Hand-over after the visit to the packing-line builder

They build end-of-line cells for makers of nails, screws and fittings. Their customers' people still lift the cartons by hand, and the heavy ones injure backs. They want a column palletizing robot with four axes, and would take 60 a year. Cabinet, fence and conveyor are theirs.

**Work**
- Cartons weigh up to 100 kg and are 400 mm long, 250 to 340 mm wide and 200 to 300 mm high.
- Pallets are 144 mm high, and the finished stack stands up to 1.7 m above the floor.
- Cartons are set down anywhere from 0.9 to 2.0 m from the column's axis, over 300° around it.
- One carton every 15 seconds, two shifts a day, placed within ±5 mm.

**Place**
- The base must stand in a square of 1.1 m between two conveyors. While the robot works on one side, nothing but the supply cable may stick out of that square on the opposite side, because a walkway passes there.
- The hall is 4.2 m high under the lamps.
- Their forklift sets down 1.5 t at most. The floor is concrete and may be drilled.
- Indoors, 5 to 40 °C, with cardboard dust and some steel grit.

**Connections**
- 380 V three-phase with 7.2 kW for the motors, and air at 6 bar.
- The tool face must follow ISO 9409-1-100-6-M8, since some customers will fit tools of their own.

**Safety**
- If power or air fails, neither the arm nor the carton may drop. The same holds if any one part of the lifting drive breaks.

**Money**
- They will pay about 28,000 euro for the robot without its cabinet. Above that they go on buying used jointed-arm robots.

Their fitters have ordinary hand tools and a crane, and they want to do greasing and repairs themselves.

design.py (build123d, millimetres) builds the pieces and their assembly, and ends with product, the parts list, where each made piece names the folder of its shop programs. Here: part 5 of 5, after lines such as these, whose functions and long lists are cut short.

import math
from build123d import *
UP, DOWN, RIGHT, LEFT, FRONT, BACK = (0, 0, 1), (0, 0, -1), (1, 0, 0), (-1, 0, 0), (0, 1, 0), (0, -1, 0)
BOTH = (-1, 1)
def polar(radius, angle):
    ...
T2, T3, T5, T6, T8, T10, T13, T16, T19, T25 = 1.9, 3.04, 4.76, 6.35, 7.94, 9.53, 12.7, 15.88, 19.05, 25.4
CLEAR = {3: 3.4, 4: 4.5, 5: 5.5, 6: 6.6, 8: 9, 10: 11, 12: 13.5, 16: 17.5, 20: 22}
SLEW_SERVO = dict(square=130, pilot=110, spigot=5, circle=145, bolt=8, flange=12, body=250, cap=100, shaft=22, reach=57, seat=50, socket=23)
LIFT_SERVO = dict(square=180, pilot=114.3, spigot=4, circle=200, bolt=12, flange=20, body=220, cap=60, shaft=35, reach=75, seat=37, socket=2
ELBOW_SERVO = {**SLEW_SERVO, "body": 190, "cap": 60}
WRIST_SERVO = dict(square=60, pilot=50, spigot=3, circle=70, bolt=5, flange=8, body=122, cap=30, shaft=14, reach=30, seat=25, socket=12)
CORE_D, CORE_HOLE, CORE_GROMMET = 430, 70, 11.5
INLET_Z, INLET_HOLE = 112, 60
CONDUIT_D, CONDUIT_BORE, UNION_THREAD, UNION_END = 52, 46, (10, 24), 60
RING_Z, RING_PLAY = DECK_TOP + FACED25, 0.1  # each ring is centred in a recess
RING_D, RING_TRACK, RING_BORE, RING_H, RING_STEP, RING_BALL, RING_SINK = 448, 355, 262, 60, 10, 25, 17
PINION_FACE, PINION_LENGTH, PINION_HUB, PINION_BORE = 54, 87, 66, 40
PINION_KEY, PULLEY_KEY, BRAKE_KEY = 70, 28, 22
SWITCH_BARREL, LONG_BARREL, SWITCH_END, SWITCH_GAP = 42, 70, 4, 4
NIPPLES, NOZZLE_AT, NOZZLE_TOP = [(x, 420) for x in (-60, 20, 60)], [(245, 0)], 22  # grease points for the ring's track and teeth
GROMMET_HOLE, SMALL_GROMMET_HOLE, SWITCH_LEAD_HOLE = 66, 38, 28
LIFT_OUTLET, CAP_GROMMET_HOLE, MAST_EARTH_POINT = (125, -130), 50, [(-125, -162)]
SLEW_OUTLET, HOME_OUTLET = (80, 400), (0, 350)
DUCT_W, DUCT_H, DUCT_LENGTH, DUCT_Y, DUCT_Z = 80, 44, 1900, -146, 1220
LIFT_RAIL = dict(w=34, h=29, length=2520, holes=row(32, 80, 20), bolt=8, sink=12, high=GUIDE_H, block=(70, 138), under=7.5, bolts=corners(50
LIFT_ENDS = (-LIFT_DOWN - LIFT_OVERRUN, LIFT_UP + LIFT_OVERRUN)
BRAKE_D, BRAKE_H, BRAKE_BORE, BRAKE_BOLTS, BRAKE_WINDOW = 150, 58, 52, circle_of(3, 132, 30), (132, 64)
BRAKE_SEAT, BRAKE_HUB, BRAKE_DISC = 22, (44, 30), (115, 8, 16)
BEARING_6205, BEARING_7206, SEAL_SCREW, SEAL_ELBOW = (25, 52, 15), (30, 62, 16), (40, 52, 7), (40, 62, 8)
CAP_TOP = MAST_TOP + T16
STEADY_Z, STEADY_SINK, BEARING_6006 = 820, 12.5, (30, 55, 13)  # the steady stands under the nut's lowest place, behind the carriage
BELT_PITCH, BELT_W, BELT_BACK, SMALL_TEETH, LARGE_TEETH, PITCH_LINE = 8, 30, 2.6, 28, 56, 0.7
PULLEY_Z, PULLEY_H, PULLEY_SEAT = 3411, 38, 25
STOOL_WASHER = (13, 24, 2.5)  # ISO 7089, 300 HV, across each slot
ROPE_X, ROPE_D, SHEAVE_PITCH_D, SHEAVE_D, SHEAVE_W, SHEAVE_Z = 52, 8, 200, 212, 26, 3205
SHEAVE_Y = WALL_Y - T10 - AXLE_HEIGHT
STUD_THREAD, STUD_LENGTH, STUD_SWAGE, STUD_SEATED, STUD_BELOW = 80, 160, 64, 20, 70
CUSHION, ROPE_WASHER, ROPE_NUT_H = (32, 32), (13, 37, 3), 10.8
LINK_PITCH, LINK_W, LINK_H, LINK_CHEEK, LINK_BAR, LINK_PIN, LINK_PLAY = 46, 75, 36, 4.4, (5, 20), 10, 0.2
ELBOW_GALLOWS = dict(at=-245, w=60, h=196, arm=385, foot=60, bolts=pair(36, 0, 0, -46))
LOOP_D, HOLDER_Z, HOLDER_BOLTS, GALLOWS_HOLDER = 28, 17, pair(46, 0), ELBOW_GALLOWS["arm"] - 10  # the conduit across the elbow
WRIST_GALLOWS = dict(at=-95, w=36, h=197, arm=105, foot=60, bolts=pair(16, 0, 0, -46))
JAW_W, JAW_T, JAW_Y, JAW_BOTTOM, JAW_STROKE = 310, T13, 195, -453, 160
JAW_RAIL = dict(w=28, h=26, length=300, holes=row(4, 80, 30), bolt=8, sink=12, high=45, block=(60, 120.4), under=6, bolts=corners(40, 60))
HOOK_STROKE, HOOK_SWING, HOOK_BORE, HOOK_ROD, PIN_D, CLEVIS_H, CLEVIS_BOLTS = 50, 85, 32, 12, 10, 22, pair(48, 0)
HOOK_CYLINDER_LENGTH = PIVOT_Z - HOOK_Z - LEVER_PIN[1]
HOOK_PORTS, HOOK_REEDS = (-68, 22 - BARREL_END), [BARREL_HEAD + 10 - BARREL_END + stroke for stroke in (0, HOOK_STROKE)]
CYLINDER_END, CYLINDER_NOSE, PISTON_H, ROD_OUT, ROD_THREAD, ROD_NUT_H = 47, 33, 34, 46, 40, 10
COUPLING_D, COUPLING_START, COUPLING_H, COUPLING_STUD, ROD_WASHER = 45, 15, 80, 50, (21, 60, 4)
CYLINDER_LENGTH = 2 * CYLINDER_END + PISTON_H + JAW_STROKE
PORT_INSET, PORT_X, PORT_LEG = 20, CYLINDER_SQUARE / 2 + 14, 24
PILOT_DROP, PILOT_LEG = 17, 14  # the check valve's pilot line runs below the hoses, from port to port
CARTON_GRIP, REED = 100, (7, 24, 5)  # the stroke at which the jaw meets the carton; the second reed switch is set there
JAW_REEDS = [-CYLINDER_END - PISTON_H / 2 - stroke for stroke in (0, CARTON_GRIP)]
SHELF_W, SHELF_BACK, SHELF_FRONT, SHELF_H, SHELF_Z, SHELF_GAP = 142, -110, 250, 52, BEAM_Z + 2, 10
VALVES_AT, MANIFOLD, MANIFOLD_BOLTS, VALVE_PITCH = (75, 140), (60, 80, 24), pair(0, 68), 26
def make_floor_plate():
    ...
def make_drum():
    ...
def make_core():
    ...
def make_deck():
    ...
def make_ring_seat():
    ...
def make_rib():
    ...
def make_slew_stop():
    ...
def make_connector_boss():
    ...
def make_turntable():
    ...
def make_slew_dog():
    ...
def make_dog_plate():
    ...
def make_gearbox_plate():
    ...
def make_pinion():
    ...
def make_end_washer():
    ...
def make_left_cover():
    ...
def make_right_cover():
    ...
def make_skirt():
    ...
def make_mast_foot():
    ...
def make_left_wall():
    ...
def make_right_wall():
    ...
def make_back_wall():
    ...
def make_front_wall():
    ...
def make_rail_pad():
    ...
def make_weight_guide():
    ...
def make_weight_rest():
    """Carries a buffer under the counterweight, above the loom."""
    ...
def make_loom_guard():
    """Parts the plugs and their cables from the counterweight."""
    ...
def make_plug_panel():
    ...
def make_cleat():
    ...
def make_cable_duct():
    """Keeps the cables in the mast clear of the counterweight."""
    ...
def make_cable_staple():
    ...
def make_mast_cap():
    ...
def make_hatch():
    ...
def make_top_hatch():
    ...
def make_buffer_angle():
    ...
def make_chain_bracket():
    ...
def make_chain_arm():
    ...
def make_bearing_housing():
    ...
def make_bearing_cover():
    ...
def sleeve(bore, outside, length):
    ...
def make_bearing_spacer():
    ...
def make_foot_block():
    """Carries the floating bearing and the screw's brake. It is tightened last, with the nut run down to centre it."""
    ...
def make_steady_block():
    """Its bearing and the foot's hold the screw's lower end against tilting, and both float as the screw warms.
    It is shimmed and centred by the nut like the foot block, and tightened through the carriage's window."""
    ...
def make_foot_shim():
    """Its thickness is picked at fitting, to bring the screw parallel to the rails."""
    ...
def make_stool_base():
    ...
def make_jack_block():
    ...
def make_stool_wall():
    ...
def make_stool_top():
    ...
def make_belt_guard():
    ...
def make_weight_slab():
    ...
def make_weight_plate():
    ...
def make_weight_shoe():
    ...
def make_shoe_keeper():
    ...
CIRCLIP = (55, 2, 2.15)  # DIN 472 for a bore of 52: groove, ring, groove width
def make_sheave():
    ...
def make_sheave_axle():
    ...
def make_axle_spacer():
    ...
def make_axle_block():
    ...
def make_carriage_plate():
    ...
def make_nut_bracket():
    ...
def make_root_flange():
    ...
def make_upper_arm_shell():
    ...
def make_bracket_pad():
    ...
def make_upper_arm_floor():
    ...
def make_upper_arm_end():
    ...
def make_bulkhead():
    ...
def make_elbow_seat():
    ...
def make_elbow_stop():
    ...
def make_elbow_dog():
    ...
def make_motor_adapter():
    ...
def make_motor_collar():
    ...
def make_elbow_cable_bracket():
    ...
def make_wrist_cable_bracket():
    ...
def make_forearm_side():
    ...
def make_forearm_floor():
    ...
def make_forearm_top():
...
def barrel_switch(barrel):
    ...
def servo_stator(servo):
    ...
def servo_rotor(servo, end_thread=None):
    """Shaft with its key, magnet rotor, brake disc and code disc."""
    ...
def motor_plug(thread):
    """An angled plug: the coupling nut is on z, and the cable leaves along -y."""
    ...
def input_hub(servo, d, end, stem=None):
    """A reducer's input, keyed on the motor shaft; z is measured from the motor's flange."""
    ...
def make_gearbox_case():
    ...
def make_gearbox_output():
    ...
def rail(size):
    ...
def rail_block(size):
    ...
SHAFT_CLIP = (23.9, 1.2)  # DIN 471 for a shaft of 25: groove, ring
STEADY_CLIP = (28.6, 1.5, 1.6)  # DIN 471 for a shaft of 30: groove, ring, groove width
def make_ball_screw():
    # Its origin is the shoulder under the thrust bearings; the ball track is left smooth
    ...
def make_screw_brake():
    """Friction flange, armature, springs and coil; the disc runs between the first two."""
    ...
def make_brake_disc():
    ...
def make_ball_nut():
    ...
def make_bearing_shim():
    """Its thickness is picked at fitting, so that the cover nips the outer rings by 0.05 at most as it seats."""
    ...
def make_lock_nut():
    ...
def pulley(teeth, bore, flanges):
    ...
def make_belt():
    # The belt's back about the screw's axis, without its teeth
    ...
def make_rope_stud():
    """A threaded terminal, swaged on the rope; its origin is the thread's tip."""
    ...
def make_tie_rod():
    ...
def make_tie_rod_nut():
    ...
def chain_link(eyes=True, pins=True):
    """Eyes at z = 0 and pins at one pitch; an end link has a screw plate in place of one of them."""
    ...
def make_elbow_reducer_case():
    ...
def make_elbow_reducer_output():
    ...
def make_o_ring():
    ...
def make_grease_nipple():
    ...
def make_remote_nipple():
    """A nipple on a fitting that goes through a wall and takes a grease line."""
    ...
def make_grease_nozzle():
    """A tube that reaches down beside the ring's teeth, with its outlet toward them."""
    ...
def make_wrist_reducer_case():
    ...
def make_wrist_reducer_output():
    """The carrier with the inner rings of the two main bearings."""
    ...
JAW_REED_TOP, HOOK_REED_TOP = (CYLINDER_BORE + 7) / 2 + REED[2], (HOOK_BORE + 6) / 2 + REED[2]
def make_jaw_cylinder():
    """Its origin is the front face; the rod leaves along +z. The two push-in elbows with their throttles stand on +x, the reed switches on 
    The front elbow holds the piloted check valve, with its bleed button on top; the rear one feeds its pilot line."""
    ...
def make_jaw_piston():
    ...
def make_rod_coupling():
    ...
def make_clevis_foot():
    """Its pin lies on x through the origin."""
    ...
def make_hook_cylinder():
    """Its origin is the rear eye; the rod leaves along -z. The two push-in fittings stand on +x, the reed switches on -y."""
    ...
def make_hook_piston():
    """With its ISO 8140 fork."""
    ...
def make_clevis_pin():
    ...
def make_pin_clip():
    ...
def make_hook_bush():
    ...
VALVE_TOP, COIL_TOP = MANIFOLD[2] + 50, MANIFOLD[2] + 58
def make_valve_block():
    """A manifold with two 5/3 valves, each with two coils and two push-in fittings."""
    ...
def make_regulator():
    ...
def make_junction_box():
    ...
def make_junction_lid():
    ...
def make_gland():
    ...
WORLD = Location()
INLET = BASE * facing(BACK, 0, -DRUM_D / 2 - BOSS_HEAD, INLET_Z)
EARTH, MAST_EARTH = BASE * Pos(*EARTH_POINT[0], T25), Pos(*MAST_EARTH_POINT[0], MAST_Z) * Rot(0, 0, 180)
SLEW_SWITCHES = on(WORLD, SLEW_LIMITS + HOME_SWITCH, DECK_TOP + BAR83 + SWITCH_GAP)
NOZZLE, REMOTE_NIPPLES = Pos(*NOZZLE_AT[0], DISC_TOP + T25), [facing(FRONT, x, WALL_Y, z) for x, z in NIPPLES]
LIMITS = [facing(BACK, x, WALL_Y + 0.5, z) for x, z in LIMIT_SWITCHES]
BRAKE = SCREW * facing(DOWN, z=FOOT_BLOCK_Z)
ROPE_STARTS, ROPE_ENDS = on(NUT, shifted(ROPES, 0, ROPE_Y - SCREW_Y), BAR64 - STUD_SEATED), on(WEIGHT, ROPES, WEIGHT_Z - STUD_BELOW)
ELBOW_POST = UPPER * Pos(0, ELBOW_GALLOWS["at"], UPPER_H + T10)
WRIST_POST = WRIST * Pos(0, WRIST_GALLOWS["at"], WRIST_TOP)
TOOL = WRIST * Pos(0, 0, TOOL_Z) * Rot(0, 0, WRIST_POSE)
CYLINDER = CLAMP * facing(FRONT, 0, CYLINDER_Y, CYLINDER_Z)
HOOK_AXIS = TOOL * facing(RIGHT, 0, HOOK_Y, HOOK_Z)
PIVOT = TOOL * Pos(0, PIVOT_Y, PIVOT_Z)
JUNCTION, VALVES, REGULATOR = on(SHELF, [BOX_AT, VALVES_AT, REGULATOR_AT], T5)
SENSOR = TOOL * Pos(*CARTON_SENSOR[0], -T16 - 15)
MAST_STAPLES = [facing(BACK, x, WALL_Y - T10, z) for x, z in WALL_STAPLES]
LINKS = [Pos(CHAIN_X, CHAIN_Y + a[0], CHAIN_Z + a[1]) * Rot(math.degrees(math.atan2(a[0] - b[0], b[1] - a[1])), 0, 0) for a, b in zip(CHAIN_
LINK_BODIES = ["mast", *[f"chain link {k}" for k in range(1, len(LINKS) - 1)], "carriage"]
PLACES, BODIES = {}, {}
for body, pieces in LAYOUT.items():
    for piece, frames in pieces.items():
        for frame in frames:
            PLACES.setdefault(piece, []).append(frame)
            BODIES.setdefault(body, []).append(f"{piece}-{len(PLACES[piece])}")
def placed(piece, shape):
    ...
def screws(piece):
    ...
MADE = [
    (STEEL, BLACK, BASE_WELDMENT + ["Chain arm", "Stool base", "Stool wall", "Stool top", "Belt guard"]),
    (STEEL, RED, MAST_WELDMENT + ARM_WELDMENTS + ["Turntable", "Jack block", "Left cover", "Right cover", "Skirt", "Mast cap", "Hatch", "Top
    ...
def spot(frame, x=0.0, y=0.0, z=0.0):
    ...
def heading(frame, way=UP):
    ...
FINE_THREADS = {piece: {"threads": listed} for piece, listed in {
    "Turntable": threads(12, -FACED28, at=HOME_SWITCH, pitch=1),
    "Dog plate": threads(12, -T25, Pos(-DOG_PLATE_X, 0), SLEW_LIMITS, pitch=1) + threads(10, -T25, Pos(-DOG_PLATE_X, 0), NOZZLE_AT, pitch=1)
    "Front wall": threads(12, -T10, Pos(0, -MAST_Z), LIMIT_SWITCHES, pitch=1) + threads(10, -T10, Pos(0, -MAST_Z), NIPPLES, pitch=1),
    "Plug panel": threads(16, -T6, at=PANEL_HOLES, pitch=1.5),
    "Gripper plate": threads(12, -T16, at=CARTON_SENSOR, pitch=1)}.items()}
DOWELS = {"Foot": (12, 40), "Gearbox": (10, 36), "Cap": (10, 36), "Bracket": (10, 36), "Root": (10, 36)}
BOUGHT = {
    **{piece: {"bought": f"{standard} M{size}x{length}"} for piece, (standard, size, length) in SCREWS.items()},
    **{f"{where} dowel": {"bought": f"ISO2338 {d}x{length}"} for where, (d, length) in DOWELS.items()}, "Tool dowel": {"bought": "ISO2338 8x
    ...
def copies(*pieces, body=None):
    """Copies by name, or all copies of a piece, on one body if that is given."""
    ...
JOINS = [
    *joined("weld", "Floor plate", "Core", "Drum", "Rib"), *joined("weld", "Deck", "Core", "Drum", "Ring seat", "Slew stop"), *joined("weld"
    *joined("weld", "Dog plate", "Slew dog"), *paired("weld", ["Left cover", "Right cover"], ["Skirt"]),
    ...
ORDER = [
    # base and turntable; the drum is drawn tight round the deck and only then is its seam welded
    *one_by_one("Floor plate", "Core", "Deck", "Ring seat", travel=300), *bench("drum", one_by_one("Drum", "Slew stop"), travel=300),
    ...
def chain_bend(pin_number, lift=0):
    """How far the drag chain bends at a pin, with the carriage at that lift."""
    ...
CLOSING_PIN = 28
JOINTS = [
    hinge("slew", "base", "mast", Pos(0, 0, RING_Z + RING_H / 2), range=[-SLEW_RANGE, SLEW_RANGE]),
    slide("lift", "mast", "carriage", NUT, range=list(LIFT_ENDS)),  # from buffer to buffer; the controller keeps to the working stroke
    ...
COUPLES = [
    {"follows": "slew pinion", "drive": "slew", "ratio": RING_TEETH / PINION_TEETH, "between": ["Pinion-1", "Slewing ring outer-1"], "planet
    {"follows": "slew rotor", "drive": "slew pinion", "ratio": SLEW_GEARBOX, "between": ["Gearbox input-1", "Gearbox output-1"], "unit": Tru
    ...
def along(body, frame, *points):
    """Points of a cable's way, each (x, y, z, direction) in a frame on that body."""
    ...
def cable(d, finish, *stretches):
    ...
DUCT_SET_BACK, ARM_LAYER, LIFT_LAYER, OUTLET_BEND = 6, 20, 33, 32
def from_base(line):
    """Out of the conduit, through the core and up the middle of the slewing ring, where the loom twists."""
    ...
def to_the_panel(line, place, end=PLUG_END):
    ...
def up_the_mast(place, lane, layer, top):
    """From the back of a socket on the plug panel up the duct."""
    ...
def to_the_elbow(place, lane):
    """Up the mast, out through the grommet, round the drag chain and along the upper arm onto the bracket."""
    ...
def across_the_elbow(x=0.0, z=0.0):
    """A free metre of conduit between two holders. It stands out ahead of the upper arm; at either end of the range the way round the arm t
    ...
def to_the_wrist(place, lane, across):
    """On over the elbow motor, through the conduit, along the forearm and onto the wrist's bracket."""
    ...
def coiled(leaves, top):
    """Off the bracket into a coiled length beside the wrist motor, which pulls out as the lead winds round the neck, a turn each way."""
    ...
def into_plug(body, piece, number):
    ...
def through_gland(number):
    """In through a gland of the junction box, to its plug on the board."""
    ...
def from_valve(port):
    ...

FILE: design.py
def rope(start, end):
    radius = SHEAVE_PITCH_D / 2
    return cable(ROPE_D, "steel", along("carriage", start, (0, 0, STUD_LENGTH - STUD_SWAGE, UP)),
                 along("mast", Pos(start.position.X, SHEAVE_Y, SHEAVE_Z), *[(0, *polar(radius, turn), (0, *polar(1, turn + 90))) for turn in range(0, 181, 45)]),
                 along("counterweight", end, (0, 0, STUD_LENGTH, DOWN), (0, 0, STUD_LENGTH - STUD_SWAGE, DOWN)))


SHEATH, SIGNAL, HOSE, EARTHING, GREASE_LINE = "black rubber", "grey rubber", "blue plastic", "#b5c92c rubber", "black plastic"
# Supply, all from the cabinet through the conduit, whose gland grips the loom. The lines of the slew, the switches and the screw's brake go straight
# to these; those that go up the mast end on the plug panel, each in a keyed plug of its own, with the air coupling between power and signals:
#   380 V three-phase, 7.2 kW, through a 25 A breaker to four servo drives. Each has a power cable (U, V, W, earth and a brake pair) and an encoder cable:
#     slew 6 A, limited to 7 A (440 N m at its gearbox), 4 x 1.5 mm2; lift 8 A, 24 A peak, 4 x 2.5 mm2; elbow 4 A, 12 A peak, 4 x 1 mm2; wrist 1.5 A, 4.5 A peak, 4 x 0.5 mm2.
#   Earth has a lug of its own on the floor plate and on the mast's foot; the motor cables' earth cores reach both arms, and the gripper has 24 V only.
#   24 V 8 A, fused, for the brakes, switched by each drive's brake output; the lift's also works the screw's brake, through a relay. 5 V for the encoders, from the drives.
#   24 V 2 A, fused, for the slew's home switch and the two limit switches each of slew and lift (a lead each), and through the 13-core signal cable for
#     the gripper board's six inputs: jaw open, jaw on the carton, hooks in, hooks out, carton sensor and pressure switch.
#   24 V 1 A, fused, through the safety relay and the same cable, for the four valve coils of 3 W on controller outputs.
#   Air at 6 bar in an 8 mm hose to check valve, dump valve, regulator, valves and cylinders; its passages are all inside bought units. The jaw's valve has a
#     regulator of its own, which sets the squeeze to the carton. The dump valve, the two bleed buttons and the one on the
#     jaw cylinder's check valve let the trapped air out before a jam is cleared.
#   The stop buttons and gate switches, on the cabinet and fence, and the four limit switches open the safety relay: the drives lose torque, the five brakes
#     close, and both valves spring to their closed centre, so that jaw and hooks stop where they are and keep their carton.
#   The lift's drive opens it too when the steady load leaves its motor, as it does if the belt breaks.
CABLES = [
    cable(CONDUIT_D, SHEATH, along("base", INLET, (0, 0, UNION_THREAD[1], UP), (0, 0, UNION_END, UP), (-30, 27 - INLET_Z, 420, (-0.2, 0, 1)))),
    *[cable(d, SHEATH, to_the_panel(line, place)) for d, line, place in ((7, 9, 0), (10, 2, 1), (13, 1, 2), (7, 4, 4), (7, 8, 5), (7, 10, 6), (6.5, 11, 7))],
    cable(8, HOSE, to_the_panel(12, 3, SOCKET_END)),
    cable(LOOP_D, SHEATH, across_the_elbow()),
    cable(7, EARTHING, along("base", EARTH, (0, -34, 4, BACK), (-45, -85, -15, LEFT), (-85, -150, 4 - T25, BACK))),
    cable(7, EARTHING, from_base(13), along("mast", MAST_EARTH, (-65, -115, 205, RIGHT), (0, -90, 85, DOWN), (0, -34, 4, FRONT))),
    *[rope(start, end) for start, end in zip(ROPE_STARTS, ROPE_ENDS)],
    *[cable(d, sheath, from_base(line), along("mast", Pos(0, SLEW_OUTLET[0] + lane, SLEW_OUTLET[1]), (-50, -42, 165, (-1, 0.8, 0)), (-100, 0, 85, DOWN), (-160, 0, 0, LEFT), (-195, 0, 0, LEFT)),
            along("mast", PLACES["Motor plug"][plug], bow), into_plug("mast", "Motor plug", plug))
      for d, sheath, line, lane, plug, bow in ((12, SIGNAL, 0, -5, 1, (-145, -145, 24, RIGHT)), (7, SHEATH, 3, 7, 0, (0, -180, 28, FRONT)))],
    *[cable(d, SHEATH, up_the_mast(place, lane, LIFT_LAYER, DUCT_Z + DUCT_LENGTH),
            along("mast", Pos(LIFT_OUTLET[0] + lane, LIFT_OUTLET[1], CAP_TOP), (0, 0, -40, UP), (0, 0, 4, UP), (42, 22, 44, (1, 0.8, 0)), (80, 120, 20, (0.3, 1, 0)), (110, 185, 95, UP)),
            into_plug("mast", "Motor plug", plug)) for d, place, lane, plug in ((13, 2, -5, 2), (7, 4, 7, 3))],
    *[cable(4, SIGNAL, from_base(line), along("mast", Pos(0, HOME_OUTLET[0] + lane, HOME_OUTLET[1] + 4), (45, 0, 150, RIGHT), (95, 0, 80, DOWN), (150, 0, 0, RIGHT), (190, 0, 0, RIGHT)),
            along("mast", frame, (-60, -lane, LONG_BARREL + 22, RIGHT), (-18, 0, LONG_BARREL + 22, RIGHT), (0, 0, LONG_BARREL + SWITCH_END, DOWN)))
      for line, lane, frame in zip((14, 15, 5), (-5, 0, 5), SLEW_SWITCHES)],
    *[cable(4, SIGNAL, from_base(line), along("mast", WORLD, (x, 80, 590, UP)),
            *[along("mast", staple, (x - staple.position.X, 0, 14, FRONT)) for staple in MAST_STAPLES if staple.position.Z < frame.position.Z],
            along("mast", frame, (0, -4, SWITCH_BARREL + SWITCH_END / 2, FRONT))) for line, x, frame in zip((6, 7), (-62, -72), LIMITS)],
    cable(6, SHEATH, from_base(16), along("mast", BRAKE, (0, BRAKE_D / 2 + 50, 100, DOWN), (0, BRAKE_D / 2, 40, BACK))),
    *[cable(6, GREASE_LINE, along("mast", Pos(0, 0, RING_Z + (RING_H + RING_STEP) / 2), (side * (RING_BORE / 2 - 14), 0, 0, way), (side * 92, 0, 25, UP), (side * 90, 5, 100, UP)),
            along("mast", nipple, (0, 0, -NOZZLE_TOP, UP))) for side, way, nipple in zip(BOTH, (RIGHT, LEFT), REMOTE_NIPPLES)],
    cable(6, GREASE_LINE, along("mast", NOZZLE, (-5, 0, NOZZLE_TOP, LEFT), (-90, 0, NOZZLE_TOP, LEFT), (-160, 35, 70, (-0.6, 0.6, 0.5))), along("mast", REMOTE_NIPPLES[2], (0, 0, -NOZZLE_TOP, UP))),
    *[cable(d, SHEATH, to_the_elbow(place, lane), along("carriage", ELBOW_POST, (x, 280, ELBOW_GALLOWS["h"] + 25, FRONT), (x, 335, ELBOW_GALLOWS["h"] - 30, DOWN)),
            into_plug("carriage", "Motor plug", plug)) for d, place, lane, x, plug in ((10, 1, -22, -14, 5), (7, 5, -12, 14, 4))],
    *[cable(7, SHEATH, to_the_wrist(place, lane, x), along("forearm", WRIST_POST, (x, 103, WRIST_GALLOWS["h"] + 12, FRONT), (x, 139, WRIST_GALLOWS["h"] - 26, DOWN)),
            into_plug("forearm", "Wrist plug", plug)) for place, lane, x, plug in ((0, -4, -12, 1), (6, 4, -4, 0))],
    cable(6.5, SHEATH, to_the_wrist(7, 12, 4), coiled(-96, 239),
          along("gripper", TOOL, (45, 85, 85, (1, -0.2, -0.3)), (135, -20, 30, (0.3, -1, -0.4)), (165, -125, -25, (0.4, -0.3, -0.8))), through_gland(0)),
    cable(8, SHEATH, to_the_wrist(3, 21, 12), coiled(-85, 250), along("gripper", TOOL, (70, 150, 45, (1, 0.6, -0.3))),
          along("gripper", REGULATOR, (-58, -8, 62, DOWN), (-20, 0, 22, RIGHT))),
    cable(8, HOSE, along("gripper", REGULATOR, (20, 0, 22, RIGHT), (45, 3, 22, RIGHT), (72, -24, 17, BACK)), along("gripper", VALVES, (MANIFOLD[0] / 2 + 10, 30, MANIFOLD[2] / 2, LEFT))),
    cable(8, HOSE, from_valve(1), along("gripper", TOOL, (170, 170, 15, (-1, 0.4, 0)), (100, 200, -25, (-1, 0, -0.7))), along("gripper", CYLINDER, (PORT_X, 0, -PORT_INSET - PORT_LEG, UP))),
    cable(8, HOSE, from_valve(3), along("gripper", TOOL, (205, 200, 22, (-0.5, 1, 0)), (110, 270, -25, (-1, 0.5, -0.6))),
          along("gripper", CYLINDER, (PORT_X, 0, PORT_INSET + PORT_LEG - CYLINDER_LENGTH, DOWN))),
    cable(4, HOSE, along("gripper", CYLINDER, (PORT_X, -PILOT_DROP, PORT_INSET + PILOT_LEG - CYLINDER_LENGTH, UP), (PORT_X, -PILOT_DROP, -PORT_INSET - PILOT_LEG, UP))),
    *[cable(6, HOSE, from_valve(port), along("gripper", TOOL, (x, 80, 16, BACK), (x, -165, -70, (0, -0.5, -1))),
            along("jaw", PIVOT, (x - 10, 45, z - 20, (-0.4, -0.6, -0.6)), (120, 0, z - 22, (-1, 0, 0.3)), (34, 0, z, LEFT))) for port, x, z in zip((0, 2), (210, 232), HOOK_PORTS)],
    *[cable(5, SHEATH, along("gripper", VALVES, (x, -VALVE_PITCH / 2 - 11, MANIFOLD[2] + 12, BACK)), through_gland(gland)) for x, gland in ((-45, 3), (45, 5))],
    *[cable(3.5, SHEATH, along("gripper", VALVES * Pos(x, 0, COIL_TOP), (0, VALVE_PITCH / 2, 0, UP), (0, 0, VALVE_PITCH / 2, BACK), (0, -VALVE_PITCH / 2, 0, DOWN))) for x in (-49, 49)],
    cable(4, SIGNAL, along("gripper", REGULATOR, (0, -20, 34, BACK), (0, -36, 50, UP), (0, -80, 95, BACK), (0, -136, 48, DOWN)), through_gland(4)),
    cable(4, SIGNAL, along("gripper", SENSOR, (4, 0, SWITCH_BARREL + SWITCH_END / 2, RIGHT)), along("gripper", TOOL, (170, -50, 0, (0.7, -1, -0.3)), (219, -120, -45, DOWN)), through_gland(1)),
    # the two reed switches of a cylinder share one lead of four cores
    cable(3, SIGNAL, along("gripper", CYLINDER, (0, JAW_REED_TOP - 2, JAW_REEDS[1] + REED[1] / 2, UP), (0, JAW_REED_TOP - 2, JAW_REEDS[0] - REED[1] / 2, UP))),
    cable(4, SIGNAL, along("gripper", CYLINDER, (REED[0] / 2, JAW_REED_TOP - 2, JAW_REEDS[0], (1, 0.3, 0))),
          along("gripper", TOOL, (120, 110, 0, (1, -0.7, 0)), (235, -50, -15, (0.2, -1, 0)), (247, -120, -48, DOWN)), through_gland(2)),
    cable(3, SIGNAL, along("jaw", PIVOT, (0, 2 - HOOK_REED_TOP, HOOK_REEDS[1] - REED[1] / 2, DOWN), (0, 2 - HOOK_REED_TOP, HOOK_REEDS[0] + REED[1] / 2, DOWN))),
    cable(5, "#b89868 rubber", along("jaw", PIVOT, (REED[0] / 2, 2 - HOOK_REED_TOP, HOOK_REEDS[0], RIGHT), (200, 10, -175, (1, 0.6, 0))),
          along("gripper", TOOL, (300, -90, -220, (0.2, 0.7, 0.7)), (322, -15, -102, UP)), through_gland(6)),
]


def travel_to(start, end):
    count = round(abs(end["lift"] - start["lift"]) / 2 / LINK_PITCH)
    poses = [{axis: start[axis] + (end[axis] - start[axis]) * (k + 1) / count for axis in end} for k in range(count)]
    bending = [k for k in range(2, len(LINKS) - 1) if k != CLOSING_PIN]
    return [{"move": {**pose, **{f"chain {k}": chain_bend(k, pose["lift"]) - chain_bend(k) for k in bending}}, "seconds": 0.185, "steady": True} for pose in poses]


WAITING = dict(slew=0, lift=0, elbow=0, wrist=0)
CONVEYOR = dict(slew=-10, lift=-14 * LINK_PITCH, elbow=30, wrist=-20)
CLEAR_OF_IT = dict(slew=-25, lift=-4 * LINK_PITCH, elbow=10, wrist=15)
PALLET = dict(slew=-85, lift=-26 * LINK_PITCH, elbow=-45, wrist=220)
OVER_THE_STACK = {**PALLET, "lift": -18 * LINK_PITCH}
SHOW = [
    {"move": {"hooks": HOOK_SWING}, "seconds": 0.4}, *travel_to(WAITING, CONVEYOR), {"move": {"jaw": CARTON_GRIP}, "seconds": 0.5}, {"move": {"hooks": 0}, "seconds": 0.4},
    *travel_to(CONVEYOR, CLEAR_OF_IT), *travel_to(CLEAR_OF_IT, OVER_THE_STACK), {"move": {"hooks": HOOK_SWING}, "seconds": 0.4},
    *travel_to(OVER_THE_STACK, PALLET), {"move": {"jaw": 0}, "seconds": 0.5}, *travel_to(PALLET, OVER_THE_STACK), *travel_to(OVER_THE_STACK, WAITING),
]

if __name__ == "__main__":
    assembly = Compound(children=[
        *placed("Floor plate", make_floor_plate()),  # Floor plate
        *placed("Drum", make_drum()),  # Drum
        *placed("Core", make_core()),  # Core
        *placed("Deck", make_deck()),  # Deck
        *placed("Ring seat", make_ring_seat()),  # Ring seat
        *placed("Rib", make_rib()),  # Rib
        *placed("Slew stop", make_slew_stop()),  # Slew stop
        *placed("Connector boss", make_connector_boss()),  # Connector boss
        *placed("Anchor", make_anchor()),  # Anchor
        *placed("Earth lug", make_earth_lug()),  # Earth lug
        *screws("Earth screw"),  # Earth screw
        *placed("Toothed washer", make_toothed_washer()),  # Toothed washer
        *placed("Core grommet", grommet(CORE_HOLE, CORE_GROMMET)),  # Core grommet
        *placed("Conduit gland", make_conduit_gland()),  # Conduit gland
        *screws("Inlet screw"),  # Inlet screw
        *placed("Conduit nut", make_conduit_nut()),  # Conduit nut
        *placed("Slewing ring outer", make_slewing_ring_outer()),  # Slewing ring outer
        *screws("Outer ring bolt"),  # Outer ring bolt
        *placed("Slewing ring inner", make_slewing_ring_inner()),  # Slewing ring inner
        *placed("Turntable", make_turntable()),  # Turntable
        *placed("Slew dog", make_slew_dog()),  # Slew dog
        *placed("Dog plate", make_dog_plate()),  # Dog plate
        *screws("Dog bolt"),  # Dog bolt
        *placed("Slew buffer", make_slew_buffer()),  # Slew buffer
        *screws("Slew buffer screw"),  # Slew buffer screw
        *placed("Grease nozzle", make_grease_nozzle()),  # Grease nozzle
        *placed("Remote nipple", make_remote_nipple()),  # Remote nipple
        *screws("Inner ring bolt"),  # Inner ring bolt
        *placed("Foot dowel", pin(*DOWELS["Foot"])),  # Foot dowel
        *placed("Foot diamond pin", diamond_pin(*DOWELS["Foot"])),  # Foot diamond pin
        *screws("Foot bolt"),  # Foot bolt
        *placed("Slew switch", barrel_switch(LONG_BARREL)),  # Slew switch
        *placed("Proximity switch", barrel_switch(SWITCH_BARREL)),  # Proximity switch
        *placed("Switch nut", nut(12, 6)),  # Switch nut
        *placed("Gearbox plate", make_gearbox_plate()),  # Gearbox plate
        *screws("Gearbox plate screw"),  # Gearbox plate screw
        *placed("Gearbox dowel", pin(*DOWELS["Gearbox"])),  # Gearbox dowel
        *placed("Gearbox diamond pin", diamond_pin(*DOWELS["Gearbox"])),  # Gearbox diamond pin
        *placed("Gearbox case", make_gearbox_case()),  # Gearbox case
        *screws("Gearbox screw"),  # Gearbox screw
        *placed("Slew stator", servo_stator(SLEW_SERVO)),  # Slew stator
        *screws("Slew motor screw"),  # Slew motor screw
        *placed("Motor plug", motor_plug(SLEW_SERVO["socket"])),  # Motor plug
        *placed("Standoff", make_standoff()),  # Standoff
        *placed("Left cover", make_left_cover()),  # Left cover
        *placed("Right cover", make_right_cover()),  # Right cover
        *placed("Skirt", make_skirt()),  # Skirt
        *screws("Cover screw"),  # Cover screw
        *placed("Mast foot", make_mast_foot()),  # Mast foot
        *placed("Left wall", make_left_wall()),  # Left wall
        *placed("Right wall", make_right_wall()),  # Right wall
        *placed("Back wall", make_back_wall()),  # Back wall
        *placed("Front wall", make_front_wall()),  # Front wall
        *placed("Rail pad", make_rail_pad()),  # Rail pad
        *placed("Weight guide", make_weight_guide()),  # Weight guide
        *placed("Cleat", make_cleat()),  # Cleat
        *placed("Cap dowel", pin(*DOWELS["Cap"])),  # Cap dowel
        *placed("Cap diamond pin", diamond_pin(*DOWELS["Cap"])),  # Cap diamond pin
        *placed("Cable duct", make_cable_duct()),  # Cable duct
        *placed("Weight rest", make_weight_rest()),  # Weight rest
        *placed("Weight buffer", make_buffer()),  # Weight buffer
        *placed("Loom guard", make_loom_guard()),  # Loom guard
        *placed("Plug panel", make_plug_panel()),  # Plug panel
        *placed("Air coupling", panel_fitting(15)),  # Air coupling
        *placed("Power socket", panel_fitting(23)),  # Power socket
        *placed("Power plug", make_panel_plug()),  # Power plug
        *placed("Signal socket", panel_fitting(23)),  # Signal socket
        *placed("Signal plug", make_panel_plug()),  # Signal plug
        *placed("Cable staple", make_cable_staple()),  # Cable staple
        *placed("Mast cap", make_mast_cap()),  # Mast cap
        *screws("Cap screw"),  # Cap screw
        *placed("Hatch", make_hatch()),  # Hatch
        *placed("Top hatch", make_top_hatch()),  # Top hatch
        *screws("Hatch screw"),  # Hatch screw
        *placed("Grommet", grommet(GROMMET_HOLE)),  # Grommet
        *placed("Small grommet", grommet(SMALL_GROMMET_HOLE)),  # Small grommet
        *placed("Lead grommet", grommet(SWITCH_LEAD_HOLE)),  # Lead grommet
        *placed("Cap grommet", grommet(CAP_GROMMET_HOLE, T16)),  # Cap grommet
        *placed("Lift rail", rail(LIFT_RAIL)),  # Lift rail
        *screws("Lift rail screw"),  # Lift rail screw
        *placed("Buffer angle", make_buffer_angle()),  # Buffer angle
        *screws("Buffer angle screw"),  # Buffer angle screw
        *placed("Lift buffer", make_buffer()),  # Lift buffer
        *placed("Foot block", make_foot_block()),  # Foot block
        *placed("Foot shim", make_foot_shim()),  # Foot shim
        *screws("Foot block screw"),  # Foot block screw
        *placed("Foot bearing outer", outer_race(*BEARING_6205)),  # Foot bearing outer
        *placed("Steady block", make_steady_block()),  # Steady block
        *screws("Steady block screw"),  # Steady block screw
        *placed("Steady bearing outer", outer_race(*BEARING_6006)),  # Steady bearing outer
        *placed("Screw brake", make_screw_brake()),  # Screw brake
        *screws("Brake screw"),  # Brake screw
        *placed("Brake key", key(BRAKE_SEAT, BRAKE_KEY)),  # Brake key
        *placed("Brake disc", make_brake_disc()),  # Brake disc
        *placed("Bearing housing", make_bearing_housing()),  # Bearing housing
        *placed("Screw seal", lip_seal(*SEAL_SCREW)),  # Screw seal
        *placed("Thrust bearing outer", outer_race(*BEARING_7206)),  # Thrust bearing outer
        *placed("Bearing shim", make_bearing_shim()),  # Bearing shim
        *placed("Bearing cover", make_bearing_cover()),  # Bearing cover
        *screws("Housing screw"),  # Housing screw
        *placed("Stool base", make_stool_base()),  # Stool base
        *placed("Stool wall", make_stool_wall()),  # Stool wall
        *placed("Stool top", make_stool_top()),  # Stool top
        *placed("Stool washer", sleeve(*STOOL_WASHER)),  # Stool washer
        *screws("Stool screw"),  # Stool screw
        *placed("Jack block", make_jack_block()),  # Jack block
        *screws("Jack screw"),  # Jack screw
        *placed("Lift stator", servo_stator(LIFT_SERVO)),  # Lift stator
        *screws("Lift motor screw"),  # Lift motor screw
        *placed("Belt", make_belt()),  # Belt
        *placed("Belt guard", make_belt_guard()),  # Belt guard
        *screws("Guard screw"),  # Guard screw
        *placed("Sheave axle", make_sheave_axle()),  # Sheave axle
        *placed("Sheave bearing inner", inner_race(*BEARING_6205)),  # Sheave bearing inner
        *placed("Axle spacer", make_axle_spacer()),  # Axle spacer
        *placed("Axle block", make_axle_block()),  # Axle block
        *screws("Axle block screw"),  # Axle block screw
        *placed("Chain bracket", make_chain_bracket()),  # Chain bracket
        *screws("Chain bracket screw"),  # Chain bracket screw
        *placed("Chain fixed end", chain_link(eyes=False)),  # Chain fixed end
        *screws("Chain end screw"),  # Chain end screw
        *placed("Gearbox output", make_gearbox_output()),  # Gearbox output
        *placed("Pinion key", key(PINION_BORE, PINION_KEY)),  # Pinion key
        *placed("Pinion", make_pinion()),  # Pinion
        *placed("End washer", make_end_washer()),  # End washer
        *screws("End screw"),  # End screw
        *placed("Slew rotor", servo_rotor(SLEW_SERVO)),  # Slew rotor
        *placed("Gearbox input", input_hub(SLEW_SERVO, 50, -63.5, stem=(20, 16))),  # Gearbox input
        *placed("Ball screw", make_ball_screw()),  # Ball screw
        *placed("Foot bearing inner", inner_race(*BEARING_6205)),  # Foot bearing inner
        *placed("Shaft circlip", circlip(SHAFT_CLIP[0], 30, SHAFT_CLIP[1], lugs=30)),  # Shaft circlip
        *placed("Steady bearing inner", inner_race(*BEARING_6006)),  # Steady bearing inner
        *placed("Steady circlip", circlip(STEADY_CLIP[0], 35.5, STEADY_CLIP[1], lugs=35.5)),  # Steady circlip
        *placed("Thrust bearing inner", inner_race(*BEARING_7206)),  # Thrust bearing inner
        *placed("Bearing spacer", make_bearing_spacer()),  # Bearing spacer
        *placed("Lock nut", make_lock_nut()),  # Lock nut
        *placed("Pulley key", key(PULLEY_SEAT, PULLEY_KEY)),  # Pulley key
        *placed("Large pulley", pulley(LARGE_TEETH, PULLEY_SEAT, ())),  # Large pulley
        *placed("Lift rotor", servo_rotor(LIFT_SERVO, end_thread=10)),  # Lift rotor
        *placed("Small pulley", pulley(SMALL_TEETH, LIFT_SERVO["shaft"], (0, PULLEY_H - 2))),  # Small pulley
        *placed("Sheave", make_sheave()),  # Sheave
        *placed("Sheave bearing outer", outer_race(*BEARING_6205)),  # Sheave bearing outer
        *placed("Bore circlip", circlip(46, *CIRCLIP[:2], lugs=46)),  # Bore circlip
        *placed("Weight plate", make_weight_plate()),  # Weight plate
        *placed("Weight slab", make_weight_slab()),  # Weight slab
        *placed("Tie rod", make_tie_rod()),  # Tie rod
        *placed("Tie rod nut", make_tie_rod_nut()),  # Tie rod nut
        *placed("Rope stud", make_rope_stud()),  # Rope stud
        *placed("Rope cushion", sleeve(CLEAR[12], *CUSHION)),  # Rope cushion
        *placed("Rope washer", sleeve(*ROPE_WASHER)),  # Rope washer
        *placed("Rope nut", nut(12, ROPE_NUT_H)),  # Rope nut
        *placed("Rope lock nut", nut(12, 6)),  # Rope lock nut
        *placed("Weight shoe", make_weight_shoe()),  # Weight shoe
        *screws("Shoe screw"),  # Shoe screw
        *placed("Shoe keeper", make_shoe_keeper()),  # Shoe keeper
        *placed("Guide nipple", make_grease_nipple()),  # Guide nipple
        *placed("Lift block", rail_block(LIFT_RAIL)),  # Lift block
        *placed("Carriage plate", make_carriage_plate()),  # Carriage plate
        *screws("Lift block screw"),  # Lift block screw
        *placed("Ball nut", make_ball_nut()),  # Ball nut
        *placed("Nut bracket", make_nut_bracket()),  # Nut bracket
        *screws("Ball nut screw"),  # Ball nut screw
        *screws("Nut bracket screw"),  # Nut bracket screw
        *placed("Bracket dowel", pin(*DOWELS["Bracket"])),  # Bracket dowel
        *placed("Bracket diamond pin", diamond_pin(*DOWELS["Bracket"])),  # Bracket diamond pin
        *placed("Chain arm", make_chain_arm()),  # Chain arm
        *placed("Chain moving end", chain_link(pins=False)),  # Chain moving end
        *placed("Root flange", make_root_flange()),  # Root flange
        *placed("Root dowel", pin(*DOWELS["Root"])),  # Root dowel
        *placed("Root diamond pin", diamond_pin(*DOWELS["Root"])),  # Root diamond pin
        *screws("Root bolt"),  # Root bolt
        *placed("Upper arm shell", make_upper_arm_shell()),  # Upper arm shell
        *placed("Upper arm floor", make_upper_arm_floor()),  # Upper arm floor
        *placed("Elbow seat", make_elbow_seat()),  # Elbow seat
        *placed("Bulkhead", make_bulkhead()),  # Bulkhead
        *placed("Upper arm end", make_upper_arm_end()),  # Upper arm end
        *placed("Elbow stop", make_elbow_stop()),  # Elbow stop
        *placed("Elbow buffer", make_buffer()),  # Elbow buffer
        *placed("Conduit holder", make_conduit_holder()),  # Conduit holder
        *screws("Holder screw"),  # Holder screw
        *placed("Bracket pad", make_bracket_pad()),  # Bracket pad
        *placed("Elbow reducer case", make_elbow_reducer_case()),  # Elbow reducer case
        *placed("O-ring", make_o_ring()),  # O-ring
        *screws("Elbow reducer screw"),  # Elbow reducer screw
        *placed("Motor adapter", make_motor_adapter()),  # Motor adapter
        *placed("Elbow seal", lip_seal(*SEAL_ELBOW)),  # Elbow seal
        *placed("Grease nipple", make_grease_nipple()),  # Grease nipple
        *screws("Adapter screw"),  # Adapter screw
        *placed("Elbow stator", servo_stator(ELBOW_SERVO)),  # Elbow stator
        *screws("Elbow motor screw"),  # Elbow motor screw
        *placed("Motor collar", make_motor_collar()),  # Motor collar
        *screws("Collar screw"),  # Collar screw
        *placed("Elbow cable bracket", make_elbow_cable_bracket()),  # Elbow cable bracket
        *screws("Cable bracket screw"),  # Cable bracket screw
        *placed("Elbow rotor", servo_rotor(ELBOW_SERVO)),  # Elbow rotor
        *placed("Elbow input gear", input_hub(ELBOW_SERVO, SEAL_ELBOW[0], -63, stem=(20, 22))),  # Elbow input gear
        *placed("Elbow reducer output", make_elbow_reducer_output()),  # Elbow reducer output
        *placed("Hub plate", make_hub_plate()),  # Hub plate
        *screws("Hub screw"),  # Hub screw
        *placed("Elbow dog", make_elbow_dog()),  # Elbow dog
        *placed("Forearm floor", make_forearm_floor()),  # Forearm floor
        *placed("Forearm side", make_forearm_side()),  # Forearm side
        *placed("Forearm top", make_forearm_top()),  # Forearm top
        *placed("Forearm tail", make_forearm_tail()),  # Forearm tail
        *placed("Forearm nose", make_forearm_nose()),  # Forearm nose
        *placed("Access cover", make_access_cover()),  # Access cover
        *screws("Access screw"),  # Access screw
        *placed("Wrist plate", make_wrist_plate()),  # Wrist plate
        *placed("Wrist reducer case", make_wrist_reducer_case()),  # Wrist reducer case
        *screws("Wrist reducer screw"),  # Wrist reducer screw
        *placed("Wrist stator", servo_stator(WRIST_SERVO)),  # Wrist stator
        *screws("Wrist motor screw"),  # Wrist motor screw

        *placed("Wrist plug", motor_plug(WRIST_SERVO["socket"])),  # Wrist plug
        *placed("Wrist cable bracket", make_wrist_cable_bracket()),  # Wrist cable bracket
        *placed("Wrist rotor", servo_rotor(WRIST_SERVO)),  # Wrist rotor
        *placed("Wrist input gear", input_hub(WRIST_SERVO, 32, -34.5)),  # Wrist input gear
        *placed("Wrist reducer output", make_wrist_reducer_output()),  # Wrist reducer output
        *placed("Neck spool", make_neck_spool()),  # Neck spool
        *placed("Neck tube", make_neck_tube()),  # Neck tube
        *placed("Tool flange", make_tool_flange()),  # Tool flange
        *screws("Neck screw"),  # Neck screw
        *placed("Gripper plate", make_gripper_plate()),  # Gripper plate
        *placed("Centring ring", make_centring_ring()),  # Centring ring
        *placed("Tool dowel", pin(8, 20)),  # Tool dowel
        *screws("Tool screw"),  # Tool screw
        *placed("Gripper post", make_gripper_post()),  # Gripper post
        *screws("Post screw"),  # Post screw
        *placed("Beam", make_beam()),  # Beam
        *placed("Beam cap", make_beam_cap()),  # Beam cap
        *screws("Beam cap screw"),  # Beam cap screw
        *placed("Cylinder plate", make_cylinder_plate()),  # Cylinder plate
        *screws("Cross screw"),  # Cross screw
        *placed("Jaw cylinder", make_jaw_cylinder()),  # Jaw cylinder
        *screws("Cylinder screw"),  # Cylinder screw
        *placed("Jaw rail", rail(JAW_RAIL)),  # Jaw rail
        *screws("Jaw rail screw"),  # Jaw rail screw
        *placed("Fixed angle", make_fixed_angle()),  # Fixed angle
        *screws("Fixed angle screw"),  # Fixed angle screw
        *placed("Fixed jaw", make_fixed_jaw()),  # Fixed jaw
        *screws("Jaw screw"),  # Jaw screw
        *placed("Fixed jaw pad", make_fixed_jaw_pad()),  # Fixed jaw pad
        *placed("Hook block", make_hook_block()),  # Hook block
        *screws("Hook block screw"),  # Hook block screw
        *placed("Hook bush", make_hook_bush()),  # Hook bush
        *placed("Clevis foot", make_clevis_foot()),  # Clevis foot
        *screws("Clevis screw"),  # Clevis screw
        *placed("Clevis pin", make_clevis_pin()),  # Clevis pin
        *placed("Pin clip", make_pin_clip()),  # Pin clip
        *placed("Valve shelf", make_valve_shelf()),  # Valve shelf
        *screws("Shelf screw"),  # Shelf screw
        *placed("Shelf spacer", sleeve(6.4, 14, SHELF_GAP)),  # Shelf spacer
        *placed("Valve block", make_valve_block()),  # Valve block
        *screws("Valve screw"),  # Valve screw
        *placed("Regulator", make_regulator()),  # Regulator
        *placed("Junction box", make_junction_box()),  # Junction box
        *screws("Fitting screw"),  # Fitting screw
        *placed("Gripper board", make_gripper_board()),  # Gripper board
        *screws("Board screw"),  # Board screw
        *placed("Gland", make_gland()),  # Gland
        *placed("Gland nut", nut(12, 4.5)),  # Gland nut
        *placed("Junction lid", make_junction_lid()),  # Junction lid
        *screws("Lid screw"),  # Lid screw
        *placed("Jaw block", rail_block(JAW_RAIL)),  # Jaw block
        *placed("Sliding angle", make_sliding_angle()),  # Sliding angle
        *screws("Jaw block screw"),  # Jaw block screw
        *placed("Rod bracket", make_rod_bracket()),  # Rod bracket
        *screws("Rod bracket screw"),  # Rod bracket screw
        *placed("Jaw piston", make_jaw_piston()),  # Jaw piston
        *placed("Rod coupling", make_rod_coupling()),  # Rod coupling
        *placed("Rod washer", sleeve(*ROD_WASHER)),  # Rod washer
        *placed("Rod nut", nut(20, ROD_NUT_H)),  # Rod nut
        *placed("Moving jaw", make_moving_jaw()),  # Moving jaw
        *placed("Moving jaw pad", make_moving_jaw_pad()),  # Moving jaw pad
        *placed("Carton sensor", barrel_switch(SWITCH_BARREL)),  # Carton sensor
        *placed("Hook shaft", make_hook_shaft()),  # Hook shaft
        *placed("Lever hook", make_lever_hook()),  # Lever hook
        *placed("Hook", make_hook()),  # Hook
        *placed("Hook cylinder", make_hook_cylinder()),  # Hook cylinder
        *placed("Hook piston", make_hook_piston()),  # Hook piston
        *placed("Chain link", chain_link()),  # Chain link
    ])

    product = {
        "name": "Column palletizing robot",
        "yearly": 60,
        "pieces": {**{piece: {"folder": piece.lower().replace(" ", "_"), "material": material, "finish": finish, **FINE_THREADS.get(piece, {})}
                      for material, finish, names in MADE for piece in names}, **BOUGHT},
        "bodies": BODIES, "joins": JOINS, "joints": JOINTS, "couples": COUPLES,
        "loops": [{"between": ["hook rod", "hooks"], "at": spot(PIVOT, z=-HOOK_CYLINDER_LENGTH), "axis": heading(HOOK_AXIS)},
                  {"between": LINK_BODIES[CLOSING_PIN - 1:CLOSING_PIN + 1], "at": spot(LINKS[CLOSING_PIN]), "axis": RIGHT}],
        "stops": [{"joint": "lift", "at": LIFT_ENDS[0], "between": ["Carriage plate-1", "Lift buffer-1"]}, {"joint": "lift", "at": LIFT_ENDS[1], "between": ["Carriage plate-1", "Lift buffer-3"]},
                  *[{"joint": "jaw", "at": end, "between": ["Jaw piston-1", "Jaw cylinder-1"]} for end in (0, JAW_STROKE)]],  # slew and elbow meet their buffers one degree past the range
        "drives": [{"joint": "slew", "by": ["Slew stator-1", "Slew rotor-1"], "rated": 1200, "peak": 1900, "speed": 65, "brake": True},
                   {"joint": "lift", "by": ["Lift stator-1", "Lift rotor-1"], "rated": 5200, "peak": 12000, "speed": 500, "brake": True},
                   {"joint": "elbow", "by": ["Elbow stator-1", "Elbow rotor-1"], "rated": 740, "peak": 1900, "speed": 93, "brake": True},
                   {"joint": "wrist", "by": ["Wrist stator-1", "Wrist rotor-1"], "rated": 63, "peak": 137, "speed": 200, "brake": True},
                   {"joint": "jaw", "by": ["Jaw cylinder-1", "Jaw piston-1"], "rated": 2720, "peak": 2720, "speed": 200},
                   {"joint": "hooks", "by": ["Hook cylinder-1", "Hook piston-1"], "rated": 10, "peak": 13, "speed": 250}],
        "tools": [{"on": "Tool flange-1", "at": spot(TOOL), "payload_kg": 100}],
        "cables": CABLES, "order": ORDER, "show": SHOW,
        "carries": [{"on": ["Fixed jaw-1", "Moving jaw-1"], "newtons": 1000}],
        "stands": False, "mounted": copies("Floor plate", "Anchor"),
        "spec": {"grams": 1250000,
                 "volts": 380, "watts": 7200, "mates": [["Tool flange-1", "PCD 100"]]},
    }
